**Hand-over note: visit to a beverage packer, end-of-line palletizing**

The packer stacks cartons by hand and can't find people for it. They want a six-axis palletizing arm on a pedestal, with a vacuum hand for cartons. Other packers and line builders have asked for the same, so plan for 200 a year. It is a middle-priced machine: cost matters, but a stopped line costs the buyer more.

**Work**
- 125 kg at the tool flange, hand included, because larger hands will follow. Reach is 3,100 mm from the vertical axis to the wrist centre.
- Cartons are 330 × 330 mm and 300 mm high, up to 18 kg. They arrive singly, six a minute, two shifts a day.
- Stacks rise to 1.8 m above the floor, with carton centres up to 2.6 m from the robot's axis, whichever way the hand is turned.
- Pallets and infeed stand all round, so there can be no dead sector.
- Cartons must land within ±1 mm of the same place each time.
- A carton must not fall while it is carried, even if air or vacuum fails.

**Site**
- Floor space is 1.5 × 1.5 m, pipework included. The whole unit may weigh 2,100 kg at most, for the packer's forklift.
- The hall is at 5 to 40 °C and dusty. Leaking bottles wet the wrist.
- Compressed air is at 6 bar. The controller stands in its own cabinet, with 400 V motor supply.
- The tool flange must follow ISO 9409-1-125-6-M10, so that other hands fit.

**Our side**
We build machines from our own machined castings and plate. We cannot grind gear tooth flanks. Pieces over about a metre don't fit the milling machine and go on the router, which takes only light cuts.

The designer's answer:

**What the brief asks of each joint**

The payload weighs 125 × 9.81 = 1,226 N. I size for the payload held far out with the flange down, as palletizing needs. The links' own weight adds to it; those masses are estimates until the first unit is weighed.

**1. Link lengths and pedestal height**

The shoulder sits 312 mm out from the vertical axis. The lower arm is 1,075 mm long. The wrist centre is 1,730 mm along the forearm and 225 mm above the elbow, so 1,745 mm from it. With the lower arm 76° forward, reach is 312 + 1,075 sin 76° + 1,745 = 3,100 mm.

The top carton sets the pedestal. The hand is 620 mm from flange to carton and the flange 215 mm below the wrist, and a support needs 60 mm to swing out from under the carton. So the wrist must rise to 1,800 + 620 + 215 + 60 = 2,695 mm. The carton sits 185 mm off the flange axis, so the flange may have to reach 2,785 mm.
- A 500 mm pedestal leaves 2,680 mm at that height, which is too short.
- At 1,020 mm the shoulder is 1,690 mm up and the arm reaches 2,945 mm. I take this.

**2. Holding the arm up at the shoulder**

At full reach the payload alone puts 1,226 × 2.79 = 3,420 N m on J2. With the links I estimate 9 kN m, against 4,800 N m from a 30 N m motor and a 190:1 reducer.
- A counterweight 0.6 m behind the shoulder would weigh 6,040 / (9.81 × 0.6) = 1,026 kg and break the mass limit.
- A spring balancer does the same work. Three nested springs, 86 N/mm together, shorten from 520 to 212 mm: 308 × 86 = 26.5 kN. At a lever of 228 mm that is 6.0 kN m.

The springs are longest with the arm upright, and leaning either way squeezes them. The motor's share is largest at 20 to 30° of lean, where they still push weakly.

**3. Wrist motors behind the forearm**

Three 10 kg motors at the wrist would add 30 × 9.81 × (1.73 − 0.11) = 477 N m to J3, and motor cables would cross J4 and J5. I put them behind the forearm. They drive three concentric tubes, 70 × 4, 45 × 3 and 35 × 2 mm. The price is a wrist full of bevel gears, and a controller that must correct J5 and J6 when J4 turns, and J6 when J5 turns.

**4. Drives, axis by axis**

Every joint has a bought cycloidal reducer with built-in main bearings.

| Axis | Static need, N m | Rated, N m | Speed, °/s |
|---|---|---|---|
| J1 | no weight | 4,100 | 130 |
| J2 | 4,700 at most, after the balancer (estimate) | 4,800 | 115 |
| J3 | 4,030 (estimate) | 4,800 | 125 |
| J4 | 1,226 × 0.215 = 264 | 790 | 180 |
| J5 | 264 | 760 | 180 |
| J6 | none on its axis | 470 | 260 |

J6 can hold the full payload 470 / 1,226 = 0.38 m off its axis.

We can't grind flanks, so the spur gears are hobbed with 0.2 mm backlash a pair and sit on the fast side of the reducers. At J1 that is 0.2 / 135 / 36 rad, or 0.13 mm at full reach.

**5. More than a full turn**

J1 runs ±185°. A fixed stop would block the overlap, so a dog on the turret swings 22° to either side when the stop on the base pushes it. In an overrun the dog bends and is then renewed.

**6. Iron near the base, aluminium beyond the elbow**

Turret, lower arm and elbow housing are ductile iron, and the base is cast iron. Forearm, wrist housing and yoke are aluminium A356, because their weight loads both J2 and J3. The forearm is a tube 156 mm across with a 10 mm wall. With 125 kg and an estimated 70 kg of wrist, its root sees 195 × 9.81 × 1.385 = 2,650 N m. Divided by 157,400 mm³, that is 17 MPa.

**7. Holding the carton from above and below**

Twelve cups hold the top. At 40 kPa they pull 12 × 1,320 mm² × 0.04 = 634 N against a 177 N carton. Four more cups steady the side. That still fails with the vacuum, so a fork drops, swings 75° under the carton and rises until it bears. Clamping jaws would need free space on both sides in the stack.

The fork reaches 80 mm past the carton's middle. Its 40 mm cylinder, with a 16 mm rod, lifts 317 N at 3 bar. About 106 N goes into friction and the weight of slide, swivel, fork and key, which leaves 211 N. A rod lock holds the fork's height if air fails.

Without air the swivel would let the fork turn out from under the carton. So a key, a plate 10 mm thick and 74 mm high, is welded across the fork. It passes 11 mm under the legs of the side pads as the fork swings. Once the fork bears, it stands 17 mm up between them, with 3 mm of play a side. At 5 m/s² sideways the carton would press it against a leg with 18 × 5 × 480 / 175 = 247 N. The leg gives about 4 mm, so the fork moves about 20 mm at the carton's middle and stays under it. Without vacuum, though, only friction keeps the carton on the fork: 5 / 9.81 = 0.51 is more than card finds on bare metal, so the tines must get a rubber facing.

**8. Cables and hoses**

The harness rises through the hollow J1, in a tube of 90 mm bore with rounded acetal bushes, then loops round J2 and J3. No motor cable crosses the wrist. Air and signals for the hand run in one outside loop, 1,450 mm long, to a rotary feed-through at the flange. The loop therefore follows J4 and J5 only.

**Making 200 a year**

- **Large links:** sand castings with cored rooms, 3 mm stock on machined faces. Lower arm and forearm are too long for the mill and go on the router. The lower arm's pilots are then ground in one clamping.
- **Pedestal:** plate and square tube, welded. The top plate is machined first and bolted flat while it is welded.
- **Gears:** case-hardening steel, turned, hobbed and hardened. Ends to be welded stay soft.
- **Sheet covers and brackets:** laser-cut, and folded where needed.
- **Hand:** laser-cut aluminium plate and a box-section post, welded, with a separately machined roof screwed on.
- **Bought:** reducers, motors, bevel gears, bearings, seals, feed-through, ejectors, cylinder and swivel.

**Assembly and service**

1. Weld, paint and anchor the pedestal, and screw the air unit to it.
2. Screw the cable tube to the J1 reducer and the reducer to the base, and bolt the base down.
3. Fit centre gear, turret and J1 motor.
4. Fit the J2 drive and hoist on the lower arm.
5. Build elbow, J3 reducer, shafts and forearm aside, then screw them to the lower arm and fit the J3 motor.
6. Slide the bench-built wrist onto the three splines. Fit the wrist motors afterwards, so that the shafts turn freely.
7. Pin on the balancer with the arm upright. Two jack screws hold its preload meanwhile.
8. Lay the harness, then grease the gear rooms and master the axes at their reamed zero marks.
9. Fit feed-through, hand and hose loop.

Each grease room has an inlet and an outlet plug.

**Check against the brief**

| Target | Verdict |
|---|---|
| 125 kg at the flange | Not shown with the flange down: J2 has only 2% of its rated torque left, less than the estimated masses may be out. Missed with the flange pointing outward: J2 then needs 4,700 + 264 = 4,964 N m, above rated and below peak. J2 must get a larger motor and reducer, rated at 5,500 N m or more, a tenth above that need. Their sizes, and the turret and lower arm to match, have still to be worked out. Stronger balancer springs would only move the overload to the arm leaned back |
| 3,100 mm reach | Met: 3,100 mm |
| 1.8 m stack at 2.6 m | Met: flange needs 2,785 mm, has 2,945 mm |
| No dead sector | Met: ±185° |
| 18 kg carton | Met: 211 N of net fork lift against 177 N |
| Carton safe if air fails | Missed in part: only the cups hold while the fork swings in or out, and their vacuum reserve is not sized yet. With the fork under the carton, rod lock and key need no air, but the rubber facing is missing; to be tested |
| Six a minute, two shifts | Not shown: cycle time, and the life of reducers, springs and hoses at 6 × 60 × 16 = 5,760 cartons a day, must be worked out, then tested |
| ±1 mm | Not shown: from 5 to 40 °C the forearm alone grows 1.16 × 0.0215 × 35 = 0.9 mm. The controller must correct for heat; the rest is to be tested |
| 1.5 × 1.5 m floor | Met: 1.26 × 1.33 m with pipes |
| 2,100 kg | Met on estimate: 1,115 + 620 + 55 = 1,790 kg; the larger J2 drive and its castings may add 310 kg at most |
| Dust, wet wrist, 5 to 40 °C | To be tested |
| Flange standard, 6 bar, 400 V | Met: six M10 on a 125 mm circle, 80 mm centring bore; air unit for 10 bar, fork on 3 bar; 400 V motors |
| Middle price | Not costed; to be priced at 200 a year before release |

**Points still open**

- Just after picking and just before placing, the fork is out and only the cups hold. Whenever the fork does not bear it, the robot's program keeps the carton within 60 mm of infeed or stack. The cups also need a vacuum reserve, which leak tests on the packer's cartons have still to size.
- A full load centred more than about 80 mm outboard of the flange axis takes J2 above its rated torque at the worst angle. The larger J2 drive must lift this limit.
- The J2 and J3 buffers catch a slow overrun, not one at full speed. So safety-rated limits in the controller slow both joints ahead of the buffers. The speed has still to be worked out, from the energy that the buffers can take.
- The hose loop bends tighter than is usual at the ends of J4 and J5, and would wear early if run there every cycle. Its smallest bend has still to be worked out; then the loop must be lengthened or the controller keep off those ends.
- This tall hand can strike the dress bracket or forearm at extreme wrist angles. These must be worked out and barred in the controller.

The model below has neither the vacuum reserve, the larger J2 drive nor the fork's rubber facing. All three, and the controller's limits, must be in place before release.

design.py (build123d, millimetres) builds the pieces and their assembly, and ends with product, the parts list, where each made piece names the folder of its shop programs. Its other words: bodies: what moves as one, the first standing still; joins: how the copies of a body hold; joints: a tree, each at 0 in the pose drawn; stops: copies that meet at the end of a range; loops: pins that close a linkage; couples: gears, screws, belts and cables; followers: pushed along until they touch; springs: their two ends; order: each copy with the way it comes from, and how far; show: about six seconds of the product at work; stands: false if it is held, hung or bolted down; mounted: what a wall, door or bench holds; pushed: stays until it is moved on; yearly: how many are made in a year; spec: the ratings, loads, sizes and flows of such a product; drives: what moves each axis; tools: tool points with their payload; harnesses: wires and cables with their ends, holds and runs, cut to length. Part 1 of 7:

FILE: design.py
"""Six-axis palletizing arm, 125 kg at 3,100 mm, on its pedestal, with a vacuum hand for cartons.

Each link is drawn in a frame of its own: x forward, y to the robot's left, z up, the origin on the link's axis.
"""
import math
from functools import cache
from typing import NamedTuple

from build123d import *


# ---------------------------------------------------------------- axes and pose
SHOULDER = (312, 670)
ARM_LENGTH = 1075
ELBOW_OFFSET = 225
FOREARM_LENGTH = 1730
FLANGE_DROP = 215
SWING, LEAN, DROOP = 68, 13, 22  # J1 from the base's front, lower arm from upright, forearm below level

# ---------------------------------------------------------------- fits and standards
STOCK = 3  # on the machined faces of castings
PLAY = 0.04  # off the shaft of a pilot or running fit
SNUG = 0.02  # off a keyed or pinned shaft
PIN_FIT, STUD_FIT, BUSH_FIT, SEAL_FIT = 0.024, 0.042, 0.05, 0.2  # on what is pressed in: twice the tolerance of its bore, or more
BEARING_FIT = 0.011  # k5, on the seat of a ring that turns under its load
BOND_GAP, BONDED = 0.03, {"inner": (6010, 6202, 6820), "outer": (6004, 6010, 6804, 6820, 6908, 6910, 6915)}  # rings set in retaining compound
LEAD_IN = 0.5
SHIM = 0.5  # picked from 0.3 to 0.7 to set the mesh of a mitre gear
MARK_D, MARK_DEPTH = 4, 6  # zero marks: a two-pin gauge enters the pair across a joint only at its zero
PLUG_THREAD = 13  # every grease room has an inlet and an outlet, plugged M10
CORD, GLAND_DEPTH, GLAND_W = 3.1, 2.4, 4  # O-rings after JIS B 2401 G: squeezed 23%, groove 79% full
CLINCH_HOLE = 8.7
CLAMP_SIZES = {**dict.fromkeys((15, 19), (48, 36, 33, 26)), **dict.fromkeys((24, 28, 35), (70, 58, 52, 41))}  # DIN 3015-1, by bore: length, height, between the screws, under their heads
PITCH = {3: 0.5, 4: 0.7, 5: 0.8, 6: 1, 8: 1.25, 10: 1.5, 12: 1.75, 16: 2, 20: 2.5, 30: 2, 45: 1.5}
CLEAR = {3: 3.4, 4: 4.5, 5: 5.5, 6: 6.6, 8: 9, 10: 11, 12: 13.5, 16: 17.5, 20: 24}
HEAD = {3: 5.5, 4: 7, 5: 8.5, 6: 10, 8: 13, 10: 16, 12: 18, 16: 24, 20: 30}  # ISO 4762
SOCKET = {3: 2.5, 4: 3, 5: 4, 6: 5, 8: 6, 10: 8, 12: 10, 16: 14, 20: 17}
BEARINGS = {6004: (20, 42, 12), 6009: (45, 75, 16), 6010: (50, 80, 16), 6202: (15, 35, 11), 6804: (20, 32, 7), 6820: (100, 125, 13), 6908: (40, 62, 12), 6910: (50, 72, 12), 6915: (75, 105, 16)}  # all sealed, 2RS
SEALS = {"Shaft": (100, 120, 12), "Sleeve": (75, 100, 10), "J4 gear": (50, 65, 8), "J5 gear": (40, 47, 4), "Cartridge": (50, 62, 7)}  # radial lip seals
WASHERS = {8: (8.4, 15, 1.6), 10: (10.5, 22, 4), 20: (21, 37, 3)}  # under the heads that bear on aluminium, and on the base's feet


def polar(radius, angle, centre=(0, 0)):
    return centre[0] + radius * math.cos(math.radians(angle)), centre[1] + radius * math.sin(math.radians(angle))


def circle_of(d, count, start=0, centre=(0, 0)):
    return [polar(d / 2, start + 360 * k / count, centre) for k in range(count)]


def pilot(d):
    """A large spigot, with the play that lets it slide into its bore."""
    return round(d - 2 * PLAY - d / 3000, 2)


def grid(us, vs):
    return [(u, v) for u in us for v in vs]


def groups_of(rows, centre=(0, 0)):
    """A carrier's screws: three groups between its cranks, from rows of (circle, angles)."""
    return [polar(d / 2, post + a, centre) for post in (60, 180, 300) for d, angles in rows for a in angles]


# ---------------------------------------------------------------- pedestal
PEDESTAL_H, TOP_W, TOP_T = 1020, 1020, 30
SKIM = 2  # a seat milled into a welded plate
LEG_TOP = PEDESTAL_H + SKIM - TOP_T
LEG_W, LEG_WALL, LEG_CORNER, LEG_AT = 150, 10, 14, 415
PANEL_T, PANEL_FACE, PANEL_LOW = 10, 474, 175
FOOT_W, FOOT_T, FOOT_AT = 300, 20, 480
JACK_SPOT = (98, -98)
ANCHOR_SPOTS = [(-112, -110), (110, 112)]
SPARE_SPOTS = [(-35, -100), (-72, -60), (60, 72), (100, 35)]
AIR_Y, AIR_Z, RISER_X, DRAIN_X, KNOB_X, OUTLETS_X = -530, 735, -175, -308, 43, 170
PIPE_D, PIPE_WALL, PIPE_MAJOR, PIPE_PITCH, PIPE_THREAD = 21.3, 2.6, 20.955, 1.814, 14  # DN 15, thread R 1/2 after ISO 7-1
VALVE_Z, TEE_Z, UNION_Z, FLOOR_PIPE = 410, 552, 279, (-640, -680, 20)
FITTING_MOUTH, PIPE_STOP = 30, 18  # from the middle of a fitting

# ---------------------------------------------------------------- base
BASE_X, BASE_Y, BASE_T, BASE_H = 335, 300, 30, 210
BASE_BOLTS = grid((-235, 235), (-268, 268)) + grid((-300, 300), (-208, 208))
BASE_DOWELS = grid((-305, 305), (160,))
J1_STOP_X, J1_STOP_Z, J1_STOP_W = (-328, -278), (170, 190, 256), (120, 58, 16)  # a tooth in a slot of the base: seat, foot and top; foot, root and tip
J1_STOP_SCREWS = grid((-315, -291), (-46, 46))
HARNESS_WINDOW = ((-105, 105), (32, 125))  # its roof carries the J1 stop
SIDE_COVER_SCREWS = grid((-104, 104), (18, 148))
BOX_SCREWS, BOX_SIDE_SCREWS = grid((-120, 120), (45, 150)), grid((-468,), (24, 64, 124, 164))  # the side screws are for the site's earth strap and cable clamps
BOX_BACK, BOX_Y, BOX_Z = -500, 190, (5, 195)
PANEL_SCREWS = grid((-167, 167), (35, 165))
POWER_INLET, SIGNAL_INLET, BATTERY_AT = (-25, 60), (-25, 135), (105, 100)
BASE_CLAMP = (40, -116, 84)
EARTH_BAR, EARTH_BAR_FEET, PLATE_EARTH, BOX_EARTH = (20, 147), (-52, 52), (-125, 98), (-400, 160)
J1_DRAIN, J1_DRAIN_Z, J1_MARK_X = (150, 0), 192, 16

# ---------------------------------------------------------------- turret
J1_SEAT, DISC_D, DISC_TOP, DOME_TOP = 293, 544, 350, 376
J1_MODULE, J1_TEETH = 2.5, (24, 108)
J1_MOTOR, J1_MOTOR_FACE = (0, -J1_MODULE * sum(J1_TEETH) / 2), 440
CENTRE_GEAR_Z, CENTRE_GEAR_W, TUBE_TOP = 326, 20, 386
J1_CASE_SCREWS = [polar(218, a) for a in (24, 36, 60, 72, 84, 96, 108, 120, 144, 156, 204, 212, 220, 228, 304, 312)]
J1_CASE_DOWELS, J1_SCREW_SEAT = circle_of(436, 2), DISC_TOP - 2  # the dowels hold the J1 pinion's centre distance
CENTRE_GEAR_SCREWS = circle_of(158, 6)
TUBE_SCREWS = circle_of(122, 4, 45)
J2_SEAT, MOTOR_TO_SEAT, CHEEK_Y, DRUM_R = 35, 130, (-35, 0), 180
GUARD_Y, GUARD_SCREWS = -79, [(-178, 690), (-178, 608), (-178, 490), (-262, 540)]
TURRET_CLAMPS = [(-118, -28, 650), (-20, 272, 353), (-128, -28, 438), (-235, 140, 353)]
NOSE_X, POINTER_SCREWS = 290, grid((-130,), (308, 332))
COLUMN_X, COLUMN_WALL, COLUMN_CORE_HOLE = (165, NOSE_X - 2), 20, (226, 420)  # the closed box under the shoulder
# The stop on the base swings the dog aside, so that J1 passes 180 degrees. In an overrun the dog bends over its cheek at 83 kN, takes up 5 to 6 kJ and is then renewed
DOG_X, DOG_PIVOT, DOG_CHEEK, DOG_TIP, DOG_W, DOG_SWING = (292, 317), (0, 440), 364, 205, 60, 22
DOG_HOOD = DOG_PIVOT[1] + 15  # in front of the near cheek, the sweep under the drum ends here in a blunt lip

# ---------------------------------------------------------------- lower arm
HEAD_R, ARM_WALL, ARM_CORNER, ARM_PARTING, DRAFT = 168, 13, 20, 200, math.tan(math.radians(1.5))
# z, rear, front, inner face, outer face
ARM_ROWS = [(0, -168, 168, 97, 262), (20, -168, 168, 97, 262), (80, -162, 168, 97, 268), (160, -130, 168, 97, 290), (260, -82, 168, 98, 300), (360, -60, 168, 104, 300), (520, -56, 168, 131, 300),
            (640, -56, 168, 151, 300), (730, -61, 168, 159, 300), (830, -80, 168, 162, 300), (930, -123, 168, 162, 300), (1005, -159, 168, 162, 300), (1055, -168, 168, 162, 300), (1075, -168, 168, 162, 300)]
ARM_TOP = (0, ARM_LENGTH)
ARM_FLOOR = 30  # under the carrier screws
CORE_HOLES, CORE_HOLE_D = [(68, 305), (52, 750)], 48
CABLE_X, CABLE_SLOTS, ARM_CLAMP_Z, ARM_PAD_Y = 55, [(275, 450), (625, 800)], (215, 858), 304
BUFFER_D, BUFFER_H, BUFFER_STUD = 50, 20, 20


def stop_lug(inner, outer, first, last, centre=(0, 0)):
    """A lug whose two buffers end on the rays at the first and the last angle."""
    flank = lambda r, angle, side: polar(BUFFER_H, angle + 90 * side, polar(r, angle, centre))
    return [flank(inner, first, 1), flank(outer, first, 1), flank(outer, last, -1), flank(inner, last, -1)]


J2_STOP, J3_STOP = stop_lug(190, 278, 40, 71), stop_lug(181, 240, 233.5, 272.5, ARM_TOP)  # they strike 2 degrees beyond the ranges
J3_DOG = (-7, 10)

# ---------------------------------------------------------------- balancer
PIVOT, BALANCER_Y, CRANK_R = (-303, 635), 160, 230
CRANK_ANGLE = math.degrees(math.atan2(PIVOT[1] - SHOULDER[1], PIVOT[0] - SHOULDER[0]))  # the springs are longest with the arm upright
CRANK_PIN = polar(CRANK_R, CRANK_ANGLE)
EYE_AT = polar(CRANK_R, CRANK_ANGLE - LEAN, SHOULDER)
EYE_REACH = math.dist(EYE_AT, PIVOT)
BARREL_TILT = math.degrees(math.atan2(EYE_AT[1] - PIVOT[1], EYE_AT[0] - PIVOT[0]))
BARREL_D, BARREL_BORE, BARREL_BACK, BARREL_FRONT, TRUNNION = 300, 262, -222, 243, 156
PLATE_FLOOR, PLATE_FRONT, BARREL_FEET = 275, 300, (-70, 110)
PLATE_SCREWS, GUIDE_SCREWS, REAR_COVER_SCREWS = circle_of(283, 8, 22.5), circle_of(88, 4, 45), grid((0,), (-56, 56))
TRUNNION_SCREWS = circle_of(70, 4, 45)
JACK_HOLES = grid((-58, 58), (0,))  # two M16 screws push the disc forward here while the eye pin is fitted or drawn
ROD_D, ROD_SHOULDERS, DISC_T = 45, (-478, -72), 22  # from the eye
SPRING_SEAT = ROD_SHOULDERS[0] - 62
SPRING_FITTED = PLATE_FLOOR - (EYE_REACH + SPRING_SEAT)
SPRINGS = {"outer": (250, 23, 5.75), "middle": (192, 18, 7.75), "inner": (144, 14, 10.5)}  # outside, wire, active coils; 6 mm apart, the middle one left-handed
SPRING_STEP, SPRING_PLAY = {"outer": -8, "middle": 0, "inner": 8}, 2  # each is centred on a step of the disc and in a step of the front plate
SPRING_FREE = 520  # 86 N/mm in all: 8 kN upright, 26.5 kN and 6 kN m at full reach; with the rated payload J2 is left 4.7 kN m at most
CLEVIS_Y = (98, 128, 192, 222)

# ---------------------------------------------------------------- elbow and forearm
J3_SEAT, RIM_R = 100, 172
FOREARM_AXIS = (0, ELBOW_OFFSET)
WRIST_MOTOR_FACE, GEAR_FLOOR, CASE_FRONT, CASE_R, GEAR_ROOM_D = 205, 225, 293, 130, 210
WRIST_MODULE, GEAR_W = 2, 18
PINION_TEETH, GEAR_TEETH = {4: 24, 5: 24, 6: 36}, {4: 96, 5: 96, 6: 54}
GEAR_X = {4: 270, 5: 249, 6: 228}
THICK_FLOOR, WELL_D = GEAR_X[5] - 3, 120  # the floor carries the forearm's moment, and is thin only in the well of the J6 gear
MOTOR_ANGLE = {4: 125, 5: 55, 6: 205}
WRIST_MOTORS = {j: polar(WRIST_MODULE * (PINION_TEETH[j] + GEAR_TEETH[j]) / 2, MOTOR_ANGLE[j], FOREARM_AXIS) for j in GEAR_TEETH}
SHAFT_TUBES = {4: (70, 4, 340, 1352), 5: (45, 3, 320, 1510), 6: (35, 2, 320, 1458)}  # outside, wall, from, to; the J6 tube runs free at 2,470 rpm and would whirl at 3,600
SPLINES = {4: (1, 60), 5: (1, 40), 6: (0.8, 18)}  # involute: module, teeth; as the wrist goes on, 6 enters first, then 5, then 4
FOREARM_D, FOREARM_WALL = 156, 10
NECK_Y, NECK_WALL = (0, 98), 14  # the closed box between drum and gear case
ROOT_SCREWS = [polar(118, a) for a in (0, 30, 80, 100, 150, 180, 210, 240, 270, 300, 330)]
BELL_D, BELL_FACE = 244, 1450
ELBOW_PANEL_Y, ELBOW_PANEL_SCREWS = -60, [(196, 52), (222, 74)]
CABLE_ARM_Y, CABLE_ARM_Z, CABLE_ARM_SCREWS = 134, 189, grid((256,), (227, 250))
ELBOW_CLAMPS, CABLE_ARM_TURNS = [(258, 345, CABLE_ARM_Z), (370, 205, CABLE_ARM_Z), (215, 20, -69)], (50, 0)
SADDLE_X, RAIL_Z, RAIL_X, RAIL_Y = (480, 830, 1160), 316, (400, 1290), 48
VALVE_BOX_X, VALVE_BOX_Y, VALVE_BOX_Z = (405, 770), (-178, 92), (366, 450)
BRACKET_X, TRAY_SCREWS_Y = (432, 700), (-125, 45)
DRESS_CLAMP_X, DRESS_PEAK, PEAK_TURN = (930, 1215), (1570, 0, 550), 28

# ---------------------------------------------------------------- wrist
J4_SEAT, J5_SEAT, J6_SEAT = BELL_FACE - FOREARM_LENGTH, -108, -155
RING_R, FORK_Y, SIDE_CASE_Y, WRIST_DRUM_R = 116, (-62, 64), (84, 108), 65
SPUR_TEETH, SPUR_Y = 26, (92, 106)
CARTRIDGE_D, CARTRIDGE_FLANGE, CARTRIDGE_TOP = 50, 80, 90
CARTRIDGE_SCREWS = [polar(34.5, a) for a in (30, 150, 210, 330)]
IDLER_Z, STUD_D = -WRIST_MODULE * SPUR_TEETH, 20
CROSS_Z = (0, 2 * IDLER_Z)
SIDE_CASE_SCREWS, STUD_SCREW = grid((-53, 53), (34, -50, -134)), [(0, IDLER_Z)]

# ---------------------------------------------------------------- hand, from the flange's face
TOOL_SCREWS, TOOL_PIN, TOOL_PIN_DEPTH = circle_of(125, 6, 30), (62.5, 0), 10  # ISO 9409-1-125-6-M10
# Air and signals cross J6 in a rotary feed-through, whose ring stays with the yoke, so that the hose loop has only J4 and J5 to follow
FEED_H, FEED_D, FEED_RING_Z, FEED_PORTS = 65, 250, (-38, -1), (-30, -10, 10, 30)
FEED_IN, FEED_OUT = (-65, 127, -20), (-45, 92, -52)  # the port faces of ring and core: bearing, distance from the axis, height
FEED_IN_SOCKET, FEED_OUT_SOCKET = -52, 5  # the ring's socket in the row of its ports; the bearing of the core's
TORQUE_SCREWS = grid((20, 40), (10,))
LOOP_TURN, LOOP_CLAMP, LOOP_TILT, LOOP_SCREWS = 20, (56, -187, 88), 30, [polar(104, a) for a in (-50, -80)]  # the loop's bracket is turned about J6; the rest is measured in it
ADAPTER_H, ADAPTER_D, ADAPTER_WEB, ADAPTER_SCREWS, ADAPTER_PIN = 95, 180, 12, circle_of(162, 4, 45), (81, 0)
FRAME_X, FRAME_Y, FRAME_T, DECK_Z = (-140, 150), 95, 10, -520
POST_X, POST_Y, POST_Z = (-200, -140), 40, (-590, -85)
PAD_LEG_Z, PAD_Z = (-890, -420), (-877, -753)  # two legs carry the side pads; the fork rises between them and under the post over its whole stroke
BLOCK_L, BLOCK_W, CUP_H, TOP_CUPS, SIDE_CUPS = 130, 60, 40, (-48, 0, 48), (-38, 38)
BLOCKS = grid((100, 265), (-120, 120))
CARTON = ((20, 350), (-165, 165), (-920, -620))
SIDE_BLOCKS, SIDE_BLOCK_L = grid((-95, 95), (-815,)), 120
CYLINDER_X, CYLINDER_SEAT, LIFT_PLATE_Z = -295, -495, -765
SHELF_T = 15  # the fork bends the shelf at every pick; its welds run across the post and both pad legs
LIFT_RANGE = (-115, 235)
GUIDE_D, GUIDE_H = 20, 130  # each guide rod runs in two ball bushings
SHANK_W, TINES_W = 70, 120
FORK_Z, FORK_L, FORK_SWING = -848, 560, 75  # parked to the left; swung in, the tines reach 80 past the middle of the carton
MAST_X, MAST_Z, TIE_MOUNT_Z, TIE_MOUNT_L = (185, 215), (-348, -50), (-110, -215, -320), 36  # the mast passes under the hoses of the feed-through's ring
PLATE_TIES = [(-100, -250), (62, -163)]
# The units on the valve plate and the mast, by the x and z of their middles
EJECTOR_PITCH = 34
EJECTORS, MANIFOLDS, FORK_VALVES, SENSOR_BOX = [(96, -312 - k * EJECTOR_PITCH) for k in range(3)], [(-50, -319), (-22, -336)], (72, -236), (185, -205)


# ---------------------------------------------------------------- drives
class Reducer(NamedTuple):
    """A two-stage cycloidal reducer with its main bearings. The case's seat is z = 0, the input comes from -z."""
    flange_d: float
    flange_t: float
    case_d: float
    back: float
    out: float  # the carrier's face
    out_d: float
    ball: float  # section of a main bearing
    discs: tuple
    planets: tuple
    crank_r: float
    sun_d: float
    hollow: float
    case_screw: int
    case_spots: list
    carrier_screw: int
    carrier_rows: list
    dowel: tuple  # in the carrier's face: diameter, radius
    ratio: float
    kg: tuple  # case, carrier, bearing, disc, crank


# Catalogue sizes
J1_REDUCER = Reducer(464, 80, 408, 15, 88, 360, 20, (23, 53), (-15, -5), 115, 138, 104, 12, [(u, -v) for u, v in J1_CASE_SCREWS], 16, [(300, (-27, -9, 9, 27))], (12, 92), 36, (34, 32, 2.8, 6.4, 1.1))
ARM_REDUCER = Reducer(330, 26, 284, 40, 58, 252, 16, (-4, 26), (-42, -32), 72, 46, 48, 12, circle_of(304, 24), 16, [(208, (-18, 0, 18)), (146, (-13, 13))], (12, 104), 190, (13, 20, 1.5, 4.4, 0.8))
WRIST_REDUCER = Reducer(228, 26, 174, 14, 52, 150, 10, (0, 24), (-24, -16), 50, 62, 64, 8, circle_of(208, 8, 22.5), 10, [(106, (-21, 0, 21))], (10, 53), 31, (5.6, 3.8, 0.35, 0.74, 0.15))
J6_REDUCER = Reducer(192, 35, 146, 8, 42, 122, 10, (6, 22), (-16, -8), 35, 24, 28, 8, circle_of(172, 8, 22.5), 8, [(97, (-20, 0, 20))], (8, 48), 57, (4.4, 2.2, 0.28, 0.43, 0.13))
INPUT_WEB = 14  # under the screw that holds an input gear on its motor
J6_HEAD_ROOM, CARRIER_HEAD_ROOM = 13, 6  # counterbores in the J6 case and the wrist carriers
RECESS = 5  # a carrier's pilot in its link


class Motor(NamedTuple):
    """An AC servo motor. Its flange's face is z = 0, the shaft points to +z, the power socket to -y."""
    flange: float
    flange_t: float
    body: float
    length: float
    pilot: float
    circle: float
    screw: int
    shaft: float
    shaft_end: float
    key: tuple  # DIN 6885: width, top from the axis
    kg: float


MAIN_MOTOR = Motor(174, 18, 172, 215, 114.3, 200, 12, 35, 79, (10, 20.5), 25)
WRIST_MOTOR = Motor(130, 12, 126, 190, 110, 145, 8, 24, 29, (8, 15), 10)
COVER_T, SHAFT_COLLAR = 15, 6
BOARD_LIFT, BOARD_T, BOARD_W, BOARD_SCREWS = 19, 1.6, 52, [(-21, 0), (21, 0)]
CAP_W, CAP_H, CAP_WALL, CAP_NOSE, CAP_SCREWS = 82, 36, 2.5, 50, [(-47, 0), (47, 0)]


def motor_screws(motor, centre=(0, 0)):
    return circle_of(motor.circle, 4, 45, centre)


WRIST_MOTOR_SCREWS = {j: sorted(motor_screws(WRIST_MOTOR, at), key=lambda p: math.dist(p, FOREARM_AXIS))[1:] for j, at in WRIST_MOTORS.items()}  # the three that a key reaches
J1_FACE = J1_SEAT - J1_REDUCER.out
J2_FACE, J3_FACE = J2_SEAT + ARM_REDUCER.out, J3_SEAT + ARM_REDUCER.out
J2_MOTOR_FACE, J3_MOTOR_FACE = J2_SEAT - MOTOR_TO_SEAT, J3_SEAT - MOTOR_TO_SEAT
J4_FACE, J5_FACE = J4_SEAT + WRIST_REDUCER.out, J5_SEAT + WRIST_REDUCER.out
RING_FACE = J5_SEAT + WRIST_REDUCER.flange_t
J2_CASE_SCREWS, J3_CASE_SCREWS = circle_of(304, 24, 0, SHOULDER), circle_of(304, 24)


# ================================================================ features
def point(axis, level, at=(0, 0)):
    """The point at level along an axis; at holds the other two coordinates, in the order x, y, z."""
    others = list(at)
    others.insert("XYZ".index(axis[-1]), level)
    return Vector(*others)


def way(name):
    return point(name, -1 if name[0] == "-" else 1)


def facing(name, level, at=(0, 0)):
    """The place on a face that looks the named way."""
    return Plane(point(name, level, at), (0, 1, 0) if name[-1] == "X" else (1, 0, 0), way(name)).location


def rounded(points):
    """The corners of a polygon: (u, v) stays sharp, (u, v, radius) becomes the start, middle and end of an arc."""
    corners = []
    for before, here, after in zip(points[-1:] + points[:-1], points, points[1:] + points[:1]):
        if len(here) < 3 or not here[2]:
            corners.append([tuple(here[:2])])
            continue
        p = Vector(*here[:2])
        a, b = (Vector(*before[:2]) - p).normalized(), (Vector(*after[:2]) - p).normalized()
        half = math.radians(a.get_angle(b)) / 2
        leg, sag = here[2] / math.tan(half), here[2] / math.sin(half) - here[2]
        corners.append([(q.X, q.Y) for q in (p + a * leg, p + (a + b).normalized() * sag, p + b * leg)])
    return corners


def oblong(us, vs, radius=0):
    return rounded([(us[0], vs[0], radius), (us[1], vs[0], radius), (us[1], vs[1], radius), (us[0], vs[1], radius)])


def square(width, radius=0, centre=(0, 0)):
    return oblong(*[(c - width / 2, c + width / 2) for c in centre], radius)


def regular(flats, sides, radius=0):
    """A regular polygon with a flat toward +u."""
    return rounded([(*p, radius) for p in circle_of(flats / math.cos(math.pi / sides), sides, 180 / sides)])


def belt(circles):
    """The outline of a band round circles (u, v, radius), given anticlockwise."""
    normals = [math.degrees(math.atan2(b[1] - a[1], b[0] - a[0]) - math.acos((a[2] - b[2]) / math.dist(a[:2], b[:2]))) for a, b in zip(circles, circles[1:] + circles[:1])]
    return [[polar(c[2], came + (leaves - came) % 360 * share, c) for share in (0, 0.5, 1)] for c, came, leaves in zip(circles, normals[-1:] + normals[:-1], normals)]


def sketch(corners, place=lambda at: Vector(*at)):
    edges = []
    for corner, following in zip(corners, corners[1:] + corners[:1]):
        if len(corner) == 3:
            edges.append(Edge.make_three_point_arc(*map(place, corner)))
        if math.dist(corner[-1], following[0]) > 1e-6:
            edges.append(Edge.make_line(place(corner[-1]), place(following[0])))
    return Face(Wire(edges))


def prism(axis, corners, start, end, edge=0, mode=Mode.ADD):
    """An outline extruded along an axis; edge rounds both rims."""
    with BuildPart(mode=Mode.PRIVATE) as feature:
        extrude(sketch(corners, lambda at: point(axis, start, at)), end - start, way(axis))
        if edge:
            rims = feature.edges().group_by(Axis((0, 0, 0), way(axis)))
            fillet(rims[0] + rims[-1], edge)
    add(feature.part, mode=mode)


def block(xs, ys, zs, edge=0, mode=Mode.ADD):
    with BuildPart(mode=Mode.PRIVATE) as feature:
        extrude(sketch(oblong(xs, ys), lambda at: point("Z", zs[0], at)), zs[1] - zs[0], way("Z"))
        if edge:
            fillet(feature.edges(), edge)
    add(feature.part, mode=mode)


def spin(axis, profile, at=(0, 0), mode=Mode.ADD):
    """A profile of (radius, level) or (radius, level, fillet) revolved about an axis."""
    with BuildPart(mode=Mode.PRIVATE) as feature:
        revolve(sketch(rounded(profile), lambda p: point(axis, p[1], (at[0] + p[0], at[1]))), Axis(point(axis, 0, at), way(axis)))
    add(feature.part, mode=mode)


def cylinder(axis, d, start, end, at=(0, 0)):
    return Solid.make_cylinder(d / 2, abs(end - start), Plane(facing("+" + axis[-1], min(start, end), at)))


def rod(axis, d, start, end, spots=((0, 0),), mode=Mode.ADD):
    add([cylinder(axis, d, start, end, at) for at in spots], mode=mode)


def hole(axis, d, start, end, spots=((0, 0),)):
    rod(axis, d, start, end, spots, Mode.SUBTRACT)


def ring(bore, d, start, end, mode=Mode.ADD):
    spin("Z", [(bore / 2, start), (d / 2, start), (d / 2, end), (bore / 2, end)], mode=mode)


# ---------------------------------------------------------------- machined features: each is cut from the side that "way" names, from top to floor
class Bore(NamedTuple):
    """A milled round face or recess; inside "open" there is air. A fit is finished to H7 and has a lead-in."""
    way: str
    top: float
    floor: float
    d: float
    spots: tuple = ((0, 0),)
    open: float = 0
    fit: bool = False


class Flat(NamedTuple):
    """A milled oblong face or pocket."""
    way: str
    top: float
    floor: float
    us: tuple
    vs: tuple
    radius: float = 10


class Drill(NamedTuple):
    """A drilled hole; kind "flat" is a counterbore or spot face, "ream" a pin hole."""
    way: str
    top: float
    floor: float
    d: float
    spots: tuple = ((0, 0),)
    kind: str = "point"


class Tap(NamedTuple):
    """A tapped hole; its core hole ends at "drilled", or three pitches under the thread."""
    way: str
    top: float
    floor: float
    d: int
    spots: tuple = ((0, 0),)
    drilled: float = None

    @property
    def core(self):
        return Drill(self.way, self.top, self.floor + math.copysign(3 * PITCH[self.d], self.floor - self.top) if self.drilled is None else self.drilled, self.d - PITCH[self.d], self.spots)


def sunk(side, face, depth):
    """The level at a depth under a face that looks to that side."""
    return face - depth * int(side[0] + "1")


def grease_port(side, face, spots, room):
    return Tap(side, face, sunk(side, face, PLUG_THREAD), 10, spots, room)


def zero_mark(side, face, *spots):
    return Drill(side, face, sunk(side, face, MARK_DEPTH), MARK_D, spots, "ream")


def dowel_hole(reducer, side, face, centre=(0, 0), angle=0):
    """For the dowel that clocks a link to a reducer's carrier."""
    d, radius = reducer.dowel
    return Drill(side, face, sunk(side, face, d + 1), d, [polar(radius, angle, centre)], "ream")


def machine(cuts):
    small = []
    for cut in cuts:
        axis = cut.way[1]
        if isinstance(cut, Flat):
            prism(axis, oblong(cut.us, cut.vs, cut.radius), cut.top, cut.floor, mode=Mode.SUBTRACT)
            continue
        r, down = cut.d / 2, math.copysign(1, cut.floor - cut.top)
        wall = [(r, cut.top), (r, cut.floor)]
        if isinstance(cut, Tap) and cut.core.floor != cut.floor:
            wall += [(cut.core.d / 2, cut.floor), (cut.core.d / 2, cut.core.floor)]
        if isinstance(cut, Bore) and cut.fit:
            wall[:1] = [(r + LEAD_IN, cut.top), (r, cut.top + down * LEAD_IN)]
        with BuildPart(mode=Mode.PRIVATE) as tool:
            spin(axis, [(0, cut.top), *wall, (0, wall[-1][1])])
        tools = [Pos(point(axis, 0, at)) * tool.part for at in cut.spots]
        if isinstance(cut, Bore):
            add(tools, mode=Mode.SUBTRACT)
        else:
            small += tools
    if small:
        add(small, mode=Mode.SUBTRACT)


# ---------------------------------------------------------------- turned and sheet pieces
def stepped(start, outside, inside=(), edge=LEAD_IN):
    """The profile of a turned piece from steps (diameter, up to z), its outer corners chamfered."""
    def side(steps):
        return [p for (d, end), begin in zip(steps, [start] + [s[1] for s in steps]) for p in ((d / 2, begin), (d / 2, end))]
    sharp = side(outside) + side(inside or [(0, outside[-1][1])])[::-1]
    profile = []
    for before, here, after in zip(sharp[-1:] + sharp[:-1], sharp, sharp[1:] + sharp[:1]):
        a, b = Vector(*before) - Vector(*here), Vector(*after) - Vector(*here)
        if here[0] and b.cross(a).Z > 0 and min(a.length, b.length) > 2 * edge:
            profile += [(here[0] + v.X * edge, here[1] + v.Y * edge) for v in (a.normalized(), b.normalized())]
        else:
            profile.append(here)
    return profile


def turned(profile, cuts=()):
    with BuildPart() as piece:
        spin("Z", profile)
        machine(cuts)
    return piece.part


class Sheet(NamedTuple):
    """A piece of sheet whose base lies on a face that looks "way". Outline and holes are unfolded about sharp corners; each bend (side, outer face) folds up by 90 degrees."""
    t: float
    way: str
    level: float
    outline: list
    holes: tuple = ()  # (diameter, spots)
    windows: tuple = ()
    bends: tuple = ()  # side: "+U", "-U", "+V", "-V"
    cuts: tuple = ()  # drilled after bending

    @property
    def radius(self):
        return 1.5 * self.t

    @property
    def allowance(self):
        return math.pi / 2 * (self.radius + 0.43 * self.t)

    @property
    def setback(self):
        return self.radius + self.t - self.allowance / 2

    def flat(self, at):
        """Where a point of the sharp unfolding lies on the blank."""
        at = list(at)
        for side, face in self.bends:
            k, sign = "UV".index(side[1]), int(side[0] + "1")
            if sign * (at[k] - face) > 0:
                at[k] -= sign * 2 * self.setback
        return tuple(at)


def folded(sheet):
    axis, up = sheet.way[1], way(sheet.way)
    place = lambda at: point(axis, sheet.level, sheet.flat(at))
    with BuildPart(mode=Mode.PRIVATE) as blank:
        extrude(sketch(sheet.outline, place), sheet.t, up)
        for window in sheet.windows:
            extrude(sketch(window, place), sheet.t, up, mode=Mode.SUBTRACT)
        for d, spots in sheet.holes:
            hole(axis, d, sheet.level - sheet.t, sheet.level + sheet.t, [sheet.flat(at) for at in spots])
    base, formed = blank.part, []
    for side, face in sheet.bends:
        along = point(axis, 0, (1, 0) if side[1] == "U" else (0, 1))
        out = along * int(side[0] + "1")
        start = point(axis, sheet.level) + along * face - out * (sheet.radius + sheet.t)
        hinge = Axis(start + up * (sheet.radius + sheet.t), out.cross(up))
        flange = base.split(Plane(start + out * sheet.allowance, z_dir=out))
        base = base.split(Plane(start, z_dir=-out))
        root = base.faces().sort_by(Axis(start, out))[-1]
        formed += [Solid.revolve(root, 90, hinge), flange.translate(-out * sheet.allowance).rotate(hinge, 90)]
    with BuildPart() as piece:
        add(base)
        if formed:
            add(formed)
        machine(sheet.cuts)
    return piece.part


def disc(d, centre=(0, 0)):
    return [[polar(d / 2, a + turn, centre) for turn in (0, 90, 180)] for a in (0, 180)]


# ---------------------------------------------------------------- teeth
BACKLASH = 0.05  # off the teeth of each splined shaft and bought mitre gear
GEAR_BACKLASH = 0.1  # off the teeth of each spur gear: 0.04 module a pair is left when both have moved in hardening


def half_gap(module, teeth, r, backlash=BACKLASH):
    """Half the angle between two 20 degree involute teeth at a radius, in radians."""
    pitch = module * teeth / 2
    roll = lambda radius: math.acos(min(pitch * math.cos(math.radians(20)) / radius, 1))
    return (math.pi * module / 2 + backlash) / (2 * pitch) + math.tan(roll(r)) - roll(r) - math.tan(roll(pitch)) + roll(pitch)


def tooth_gap(module, teeth, backlash=BACKLASH):
    """Half a gap, as (radius, angle): the root, then three points of the flank."""
    pitch = module * teeth / 2
    base, root, tip = pitch * math.cos(math.radians(20)), pitch - 1.25 * module, pitch + 1.15 * module
    return [(r, half_gap(module, teeth, r, backlash)) for r in (root, max(base, root + 0.1 * module), pitch, tip)]


def spline_bore(module, teeth):
    """The corners of the broached bore for a splined shaft."""
    flank = [(r, 180 / teeth - math.degrees(half_gap(module, teeth, r, 0))) for r in (module * (teeth / 2 + h) for h in (-0.9, -0.45, 0, 0.55, 1.15))]
    return [polar(r, 360 * k / teeth + side * a) for k in range(teeth) for side in (-1, 1) for r, a in flank[::-side]]


def spur_teeth(module, teeth, start, end, backlash=GEAR_BACKLASH):
    """Cuts the gaps of a spur gear about z; a tooth points along +x."""
    root, *flank = tooth_gap(module, teeth, backlash)
    side = lambda points, sign: [polar(r, 180 / teeth + sign * math.degrees(a)) for r, a in points]
    with PolarLocations(0, teeth):
        prism("Z", [side([root], -1), side(flank, -1), side(flank[::-1], 1), side([root], 1)], start, end, mode=Mode.SUBTRACT)


def mitre_gear(module, teeth, width, bore, hub, length):
    """A straight mitre gear whose apex is the origin and whose hub points to +z; a tooth points along +x."""
    cone, s = module * teeth / math.sqrt(2), math.sqrt(0.5)
    on_cone = lambda share, height: (share * (cone + height) * s, share * (cone - height) * s)
    toe = 1 - width / cone
    rim = [on_cone(toe, -1.6 * module), on_cone(toe, module), on_cone(1, module), on_cone(1, -1.6 * module)]
    spin("Z", [(bore / 2, rim[0][1]), *rim, (hub / 2, rim[-1][1]), (hub / 2, length - 2), (hub / 2 - 2, length), (bore / 2, length)])
    half = tooth_gap(module, teeth * math.sqrt(2))
    gap = [(r, -a) for r, a in half] + half[::-1]

    def section(share):
        flat = [(on_cone(share, r * math.cos(a) - cone), share * r * math.sin(a)) for r, a in gap]
        return Wire.make_polygon([(x, y, z) for (x, z), y in flat]).rotate(Axis.Z, 180 / teeth)

    with PolarLocations(0, teeth):
        add(Solid.make_loft([section(toe - 0.05), section(1.05)], ruled=True), mode=Mode.SUBTRACT)


# ================================================================ base
@cache
def base_room():
    with BuildPart() as room:
        spin("Z", [(0, -10), (278, -10), (274, 34), (219, 160), (217, 179, 12), (76, 179), (74, BASE_H + 10), (0, BASE_H + 10)])
        prism("X", oblong(*HARNESS_WINDOW, 30), -BASE_X - 10, -150)  # the harness's way in
        prism("Y", oblong((-90, 90), (32, 135), 15), -BASE_Y - 10, -150)  # hand hole
        x, y, z = BASE_CLAMP  # on a post behind the hand hole
        block((x - 20, x + 20), (y, y + 24), (z - 40, 200), 4, Mode.SUBTRACT)
    return room.part


@cache
def base_casting():
    with BuildPart() as base:
        x, y = BASE_X, BASE_Y
        spin("Z", [(0, 10), (325, 10), (325, BASE_T - 1), (297, BASE_T - 1, 26), (237, 160, 50), (235, BASE_H + STOCK), (0, BASE_H + STOCK)])
        block((-x, x), (3 - y, y - 3), (0, 2 * BASE_H), mode=Mode.INTERSECT)
        prism("Z", rounded([(x - 30, -y, 8), (x, 30 - y, 8), (x, y - 30, 8), (x - 30, y, 8), (30 - x, y, 8), (-x, y - 30, 8), (-x, 30 - y, 8), (30 - x, -y, 8)]), -STOCK, BASE_T, 2.5)
        block((240, x - 8), (-150, 150), (20, BASE_T + 7), 3)
        for side in (1, -1):  # the rim is relieved between the four feet
            block(sorted((side * (x - 18), side * (x + 10))), (-140, 140), (-12, 6), 3, Mode.SUBTRACT)
            block((-180, 180), sorted((side * (y - 9), side * (y + 10))), (-12, 6), 3, Mode.SUBTRACT)
        prism("Y", oblong((-118, 118), (4, 163), 10), -y - STOCK, -150)
        prism("X", oblong((-135, 135), (4, 190), 16), -x - STOCK, -150)
        add(base_room(), mode=Mode.SUBTRACT)
    return base.part


def clamp_screws(bore, centre, angle):
    return circle_of(CLAMP_SIZES[bore][2], 2, angle, centre)


J1_OUTLET = grease_port("+X", 236, [(0, J1_DRAIN_Z)], J1_DRAIN[0] - 6)
BASE_CLAMP_TAPS = Tap("-Y", BASE_CLAMP[1], BASE_CLAMP[1] + 16, 6, clamp_screws(28, BASE_CLAMP[::2], 90))
EARTH_SEAT, EARTH_BAR_SCREWS = 0.4 - BASE_X - STOCK, [(EARTH_BAR[0] + y, EARTH_BAR[1]) for y in EARTH_BAR_FEET]
EARTH_SPOTS = [Flat("-X", -BASE_X - STOCK, EARTH_SEAT, (y - 8, y + 8), (z - 8, z + 8), 0) for y, z in EARTH_BAR_SCREWS]  # ground flat and bright, and kept free of paint
BASE_CUTS = [
    Flat("-Z", -STOCK, 0, (-BASE_X - 10, BASE_X + 10), (-BASE_Y - 10, BASE_Y + 10), 0),
    Drill("-Z", 177, 181, 28, groups_of(J1_REDUCER.carrier_rows), "flat"),
    Drill("-Z", 0, 13, 12, BASE_DOWELS, "ream"),
    Bore("+Z", BASE_H + STOCK, BASE_H, 480, open=140),
    Bore("+Z", BASE_H, J1_FACE, J1_REDUCER.out_d, open=140, fit=True),
    Drill("+Z", J1_FACE, 178, CLEAR[16], groups_of(J1_REDUCER.carrier_rows)),
    dowel_hole(J1_REDUCER, "+Z", J1_FACE),
    Drill("+Z", J1_FACE, J1_DRAIN_Z, 8, [J1_DRAIN]),
    Flat("+Z", 191, J1_STOP_Z[0], (J1_STOP_X[0] - 22, J1_STOP_X[1] + 11), (-J1_STOP_W[0] / 2 - 0.1, J1_STOP_W[0] / 2 + 0.1)),
    Tap("+Z", J1_STOP_Z[0], J1_STOP_Z[0] - 33, 12, J1_STOP_SCREWS),
    Drill("+Z", BASE_T + 1, BASE_T - 2, 40, BASE_BOLTS, "flat"),
    Drill("-Z", 0, BASE_T + 1, CLEAR[20], BASE_BOLTS),
    Flat("-Y", -BASE_Y - STOCK, -BASE_Y - 1, (-125, 125), (-3, 170)),
    Tap("-Y", -BASE_Y - 1, -BASE_Y + 13, 6, SIDE_COVER_SCREWS),
    zero_mark("-Y", -236, (J1_MARK_X, 200)),
    Tap("-X", -BASE_X - STOCK, -BASE_X + 14, 8, BOX_SCREWS),
    Tap("-X", EARTH_SEAT, EARTH_SEAT + 16, 6, EARTH_BAR_SCREWS),
    J1_OUTLET,
]


def make_base():
    with BuildPart() as base:
        add(base_casting())
        machine([*BASE_CUTS, *EARTH_SPOTS, BASE_CLAMP_TAPS])
    return base.part


def j1_stop_plate():
    """Cut with stock round the foot, which is milled to fit its slot."""
    (seat, shoulder, top), (foot, root, tip), xs = J1_STOP_Z, (w / 2 for w in J1_STOP_W), (J1_STOP_X[0] - 11, J1_STOP_X[1] + 11)
    half = [(foot + SKIM, seat - SKIM), (foot + SKIM, shoulder + SKIM), (root, shoulder + SKIM, 8), (tip, top, 3)]
    cuts = [Flat("-Z", seat - SKIM, seat, xs, (-foot - 6, foot + 6)), *[Flat("-Z", seat, shoulder + SKIM + 1, xs, sorted((side * foot, side * (foot + 21)))) for side in (-1, 1)],
            Drill("-Z", seat, shoulder + SKIM + 1, CLEAR[12], J1_STOP_SCREWS), Drill("+Z", shoulder + SKIM, shoulder, 20, J1_STOP_SCREWS, "flat")]
    return Sheet(J1_STOP_X[1] - J1_STOP_X[0], "+X", J1_STOP_X[0], rounded(half + [(-y, *rest) for y, *rest in half[::-1]]), cuts=cuts)


J1_STOP = j1_stop_plate()


def make_j1_stop():
    return folded(J1_STOP)


# ================================================================ turret
RIM_PADS = [Rot(0, 0, a) for a in (-120, -62)]
RIM_TAPS = Tap("+X", 288, 274, 8, grid((-24, 0, 24), (332,)))
DRUM_FACE, DOG_SEAT = 70, DOG_X[0] - 0.2
J1_INLET, J2_PORTS = grease_port("-Y", -223, [(13, 386)], -192), grease_port("-Y", -80, grid((292, 332), (787,)), -10)
J2_OPEN_HOLES = J2_CASE_SCREWS[:10] + J2_CASE_SCREWS[20:]  # these come out through the cheek
RIM_BAND_Y, WEB_PAD = CHEEK_Y[0] - 5, Tap("-Y", CHEEK_Y[0] + 2, CHEEK_Y[0] + 18, 8, grid((-30, 20), (728,)))


def arc_band(radius, half, first, last, centre):
    """The outline of a curved strip with round ends."""
    side = lambda r, angles: [polar(r, a, centre) for a in angles]
    cap = lambda a, turns: [polar(half, a + turn, polar(radius, a, centre)) for turn in turns]
    angles = (first, (first + last) / 2, last)
    return [side(radius + half, angles), cap(last, (0, 90, 180)), side(radius - half, angles[::-1]), cap(first, (180, 270, 360))]


@cache
def column_room():
    with BuildPart() as room:
        prism("X", rounded([(-74, 356, 14), (54, 356, 14), (47, 560, 14), (-20, 560, 14), (-74, 515, 20)]), COLUMN_X[0] + COLUMN_WALL, COLUMN_X[1] - COLUMN_WALL - 6, 12)
        hole("Y", 2 * DRUM_R + 8, -100, 100, [SHOULDER])
        spin("X", [(0, 246), (18, 246, 4), (20, 270), (0, 270)], DOG_PIVOT, Mode.SUBTRACT)
        rod("Y", 48, 30, 90, [COLUMN_CORE_HOLE])
    return room.part

@cache
def turret_casting():
    near, far = CHEEK_Y
    left = 2 * BALANCER_Y
    with BuildPart() as turret:
        # disc, with the nose under the shoulder and the dome over the centre gear
        prism("Z", belt([(0, 0, DISC_D / 2), (NOSE_X - 26, -140, 26), (NOSE_X - 26, 90, 26)]), J1_SEAT - STOCK, DISC_TOP, 6)
        spin("Z", [(0, 340), (172, 340), (162, DOME_TOP, 10), (76, DOME_TOP, 5), (73, TUBE_TOP + 5), (0, TUBE_TOP + 5)])
        spin("Z", [(0, 340), (58, 340), (58, 400, 15), (78, 422), (0, 422)], J1_MOTOR)
        prism("Z", square(184, 26, J1_MOTOR), J1_MOTOR_FACE - 22, J1_MOTOR_FACE + STOCK, 2.5)
        with Locations(*RIM_PADS):
            block((245, RIM_TAPS.top), (-52, 52), (312, DISC_TOP + 3), 5)
        # cheek: web, top flange, pivot boss and stop lugs
        prism("Y", rounded([(-250, 335), (-100, 335), (-100, 520, 50), (-30, 520, 30), (10, 580, 30), (95, 580, 40), (95, 335), (180, 335), (180, 560), (400, 560), (300, 800), (150, 800), (-325, 682, 20), (-352, 600, 20), (-250, 470, 60)]), near + 7, far)
        prism("Y", rounded([(-256, 687, 5), (160, 790, 5), (156, 808, 5), (-260, 705, 5)]), -54, far + 2, 4)
        spin("Y", [(0, near - STOCK), (56, near - STOCK, 2), (58, far + 1, 4), (0, far + 1)], PIVOT)
        prism("Y", rounded([(165, 745, 6), (202, 788, 6), (149, 848, 6), (108, 832, 6), (98, 785, 6)]), near + 3, 66, 5)
        for corners in (((171, -62), (255, -46), (255, -37), (171, -37)), ((171, 132), (248, 132), (256, 141), (236, 150), (171, 150))):
            prism("Y", rounded([(*polar(r, a, SHOULDER), 6) for r, a in corners]), 20, DRUM_FACE, 2)
        # shoulder drum and motor pad
        spin("Y", [(0, -78), (112, -78, 8), (136, near, 6), (DRUM_R, near, 4), (DRUM_R + 2, DRUM_FACE, 4), (0, DRUM_FACE)], SHOULDER)
        prism("Y", square(184, 26, SHOULDER), J2_MOTOR_FACE - STOCK, J2_MOTOR_FACE + 26, 2.5)
        prism("X", rounded([(-150, 340), (-76, 340), (-76, 500), (-90, 500, 8)]), 196, 220, 5)
        prism("Y", arc_band(152, 15, 41, 139, SHOULDER), RIM_BAND_Y, near + 6, 2)
        prism("Y", belt([(*at, 13) for at in WEB_PAD.spots]), WEB_PAD.top, near + 14, 2)
        # column: a closed box on a flared foot; its front wall carries the dog's cheeks and sweeps out under the drum
        back, front = COLUMN_X
        prism("X", rounded([(-92, 320, 14), (74, 320, 14), (66, 620, 14), (-24, 620, 14), (-92, 530, 60)]), back, front, 12)
        loft([sketch(oblong((back - flare, front - 10), (-92 - flare, 73 + flare), 12 + flare), lambda at: point("Z", z, at)) for z, flare in ((DISC_TOP - 2, 16), (DISC_TOP + 7, 5), (DISC_TOP + 24, -2))], ruled=True)
        prism("X", rounded([(-104, 335), (104, 335), (66, 500), (-92, 450)]), 262, NOSE_X - 0.5, 5)
        prism("X", rounded([(-100, DOG_CHEEK, 6), (96, DOG_CHEEK, 6), (62, 505, 6), (62, 590, 6), (-90, 590, 6), (-90, 450)]), 250, DOG_X[1] + 1, 5)
        prism("Y", rounded([(296, 385, 8), (314, 385, 8), (345, 466, 90), (428, 536, 8), (296, 536, 8)]), near + 1, DRUM_FACE - 2, 6)
        block((276, 348), (J2_PORTS.top, near + 4), (750, 800), 3)
        for at in GUARD_SCREWS:
            spin("Y", [(0, GUARD_Y), (11, GUARD_Y, 2), (14, near + 10), (0, near + 10)], at)
        # bracket of the far pivot
        block((-298, 40), (95, left + 28), (318, DISC_TOP - 2), 6)
        block((-300, -280), (115, left + 26), (322, 425), 6)
        prism("Y", rounded([(-296, 320, 6), (36, 320, 6), (36, 385, 20), (-290, 672, 20), (-358, 625, 20), (-296, 470, 60)]), left + 2, left + 30, 5)
        spin("Y", [(0, left - 1), (58, left - 1, 4), (56, left - near + STOCK, 2), (0, left - near + STOCK)], PIVOT)
        for (x, y, z), (dx, dy) in zip(TURRET_CLAMPS[1::2], ((20, 38), (38, 20))):
            block((x - dx, x + dx), (y - dy, y + dy), (330, z), 3)
        spin("Z", [(0, 575), (30, 575, 28), (30, 705, 28), (0, 705)], (178, -80), Mode.SUBTRACT)  # scoop beside the J1 motor
        # gear rooms
        spin("Z", [(0, 280), (200, 280), (200, 305), (146, 305), (144, 360, 8), (57, 360), (57, 400), (0, 400)], mode=Mode.SUBTRACT)
        hole("Z", 72, 300, 450, [J1_MOTOR])
        # the J1 dog swings between the two cheeks of this recess
        prism("X", belt([(*DOG_PIVOT, DOG_W / 2), *[(*polar(200, side * DOG_SWING - 90, DOG_PIVOT), DOG_W / 2) for side in (-1, 1)]]), NOSE_X + 0.5, 380, mode=Mode.SUBTRACT)
        block((DOG_X[1] + 1, 380), (near - 5, 0), (DOG_CHEEK, DOG_HOOD), mode=Mode.SUBTRACT)
        rod("X", 40, DOG_X[0] - 3, DOG_SEAT, [DOG_PIVOT])
        add(column_room(), mode=Mode.SUBTRACT)
        spin("Y", [(0, -110), (38, -110), (38, -62), (88, -58, 10), (116, -12), (138, -12, 5), (138, J2_SEAT + STOCK), (163, J2_SEAT + STOCK), (163, 80), (0, 80)], SHOULDER, Mode.SUBTRACT)
    return turret.part


def sealed_bore(side, face, depth, d, opening, centre=(0, 0)):
    """A pilot bore with an O-ring's recess at its mouth."""
    down = -int(side[0] + "1")
    recess = face + GLAND_DEPTH * down
    return [Bore(side, face, recess, d + 2 * GLAND_W, [centre], opening), Bore(side, recess, face + depth * down, d, [centre], opening, True)]


def motor_seat(side, face, centre, opening, depth):
    """Pilot bore and threads for a main motor's flange."""
    return [*sealed_bore(side, face, 6, MAIN_MOTOR.pilot, opening, centre), Tap(side, face, face - depth * int(side[0] + "1"), MAIN_MOTOR.screw, motor_screws(MAIN_MOTOR, centre))]


def around(centre, half):
    return [(c - half, c + half) for c in centre]


def trunnion_seat(side, face):
    down = -int(side[0] + "1")
    return [Bore(side, face - STOCK * down, face, 116, [PIVOT]), Bore(side, face, face + 37 * down, 50, [PIVOT], fit=True), Tap(side, face, face + 16 * down, 6, circle_of(70, 4, 45, PIVOT))]


TURRET_CUTS = [
    Flat("-Z", J1_SEAT - STOCK, J1_SEAT, (-280, 326), (-274, 274)),
    *sealed_bore("-Z", J1_SEAT, 16, J1_REDUCER.case_d, 280),
    Bore("-Z", 360, TUBE_TOP, 120, open=108, fit=True),
    Drill("-Z", J1_SEAT, DISC_TOP + 1, CLEAR[12], J1_CASE_SCREWS),
    Drill("-Z", J1_SEAT, J1_SEAT + 13, 12, J1_CASE_DOWELS, "ream"),
    Flat("+Z", J1_MOTOR_FACE + STOCK, J1_MOTOR_FACE, *around(J1_MOTOR, 93)),
    *motor_seat("+Z", J1_MOTOR_FACE, J1_MOTOR, 66, 22),
    Flat("-Y", J2_MOTOR_FACE - STOCK, J2_MOTOR_FACE, *around(SHOULDER, 94)),
    *motor_seat("-Y", J2_MOTOR_FACE, SHOULDER, 70, 20),
    *trunnion_seat("-Y", CHEEK_Y[0]),
    Tap("-Y", GUARD_Y, GUARD_Y + 16, 8, GUARD_SCREWS),
    Tap("-Y", CHEEK_Y[0] + 7, 0, 6, clamp_screws(28, TURRET_CLAMPS[0][::2], 90)),
    Tap("-Y", CHEEK_Y[0] + 7, 0, 6, clamp_screws(15, TURRET_CLAMPS[2][::2], 90)),
    Bore("+Y", DRUM_FACE, J2_SEAT, 334, [SHOULDER], 270),
    Bore("+Y", J2_SEAT, J2_SEAT - ARM_REDUCER.back - GLAND_DEPTH, ARM_REDUCER.case_d, [SHOULDER], 262, True),
    Tap("+Y", J2_SEAT, J2_SEAT - 28, 12, J2_OPEN_HOLES, RIM_BAND_Y - 1),
    Tap("+Y", J2_SEAT, J2_SEAT - 28, 12, [at for at in J2_CASE_SCREWS if at not in J2_OPEN_HOLES]),
    *trunnion_seat("+Y", 2 * BALANCER_Y - CHEEK_Y[0]),
]
J1_SPOT_FACES = Drill("+Z", J1_SCREW_SEAT + 9, J1_SCREW_SEAT, 20, J1_CASE_SCREWS, "flat")
TURRET_JIG = [WEB_PAD, Tap("+X", NOSE_X, NOSE_X - 14, 8, POINTER_SCREWS), Tap("+X", DOG_SEAT, 263, 16, [DOG_PIVOT]),
              *[Tap("+Z", z, z - 16, 6, clamp_screws(24, at, turn)) for (*at, z), turn in zip(TURRET_CLAMPS[1::2], (90, 0))],
              Tap("-X", -300, -288, 8, grid((136,), (342, 382))), J1_INLET, J2_PORTS,
              zero_mark("-Y", -DISC_D / 2, *grid((0, J1_MARK_X, 2 * J1_MARK_X), (305,))), zero_mark("+X", SHOULDER[0] + DRUM_R + 2, (55, SHOULDER[1]))]


def make_turret():
    with BuildPart() as turret:
        add(turret_casting())
        machine([*TURRET_CUTS, J1_SPOT_FACES, *TURRET_JIG])
        with Locations(*RIM_PADS):
            machine([RIM_TAPS])
    return turret.part


# ================================================================ lower arm
def arm_row(z):
    """The arm's section at z, on curves that pass through ARM_ROWS and never overshoot them."""
    rates = [[(v - u) / (b[0] - a[0]) for u, v in zip(a[1:], b[1:])] for a, b in zip(ARM_ROWS, ARM_ROWS[1:])]
    slopes = [rates[0], *([2 * p * q / (p + q) if p * q > 0 else 0 for p, q in zip(a, b)] for a, b in zip(rates, rates[1:])), rates[-1]]
    k = max(i for i, row in enumerate(ARM_ROWS[:-1]) if row[0] <= z)
    h = ARM_ROWS[k + 1][0] - ARM_ROWS[k][0]
    t = (z - ARM_ROWS[k][0]) / h
    return [(1 + 2 * t) * (1 - t) ** 2 * a + t * (1 - t) ** 2 * h * p + t * t * (3 - 2 * t) * b + t * t * (t - 1) * h * q for a, b, p, q in zip(ARM_ROWS[k][1:], ARM_ROWS[k + 1][1:], slopes[k], slopes[k + 1])]


def arm_flank(x, inner, outer, corner):
    """One side of a section, drafted both ways from the parting."""
    lean = lambda y: x - math.copysign(DRAFT * abs(y - ARM_PARTING), x)
    return [(lean(inner), inner, corner), (x, ARM_PARTING), (lean(outer), outer, corner)]


def arm_section(z, wall=0):
    rear, front, inner, outer = arm_row(z)
    faces = inner + wall, outer - wall, ARM_CORNER - wall / 2
    return sketch(rounded(arm_flank(front - wall, *faces) + arm_flank(rear + wall, *faces)[::-1]), lambda at: point("Z", z, at))


def lug_outline(points, radius, y):
    """A convex outline of the lower arm, narrowed by the draft from the parting to y."""
    middle = [sum(p[k] for p in points) / len(points) for k in (0, 1)]
    reach = min(math.dist(middle, [(a[k] + b[k]) / 2 for k in (0, 1)]) for a, b in zip(points, points[1:] + points[:1]))
    share = 1 - DRAFT * abs(y - ARM_PARTING) / reach
    return [(middle[0] + (p[0] - middle[0]) * share, middle[1] + (p[1] - middle[1]) * share, (p[2] if p[2:] else radius) * share) for p in points]


def drafted(points, radius, start, end):
    levels = sorted({start, min(max(ARM_PARTING, start), end), end})
    loft([sketch(rounded(lug_outline(points, radius, y)), lambda at: point("Y", y, at)) for y in levels], ruled=True)
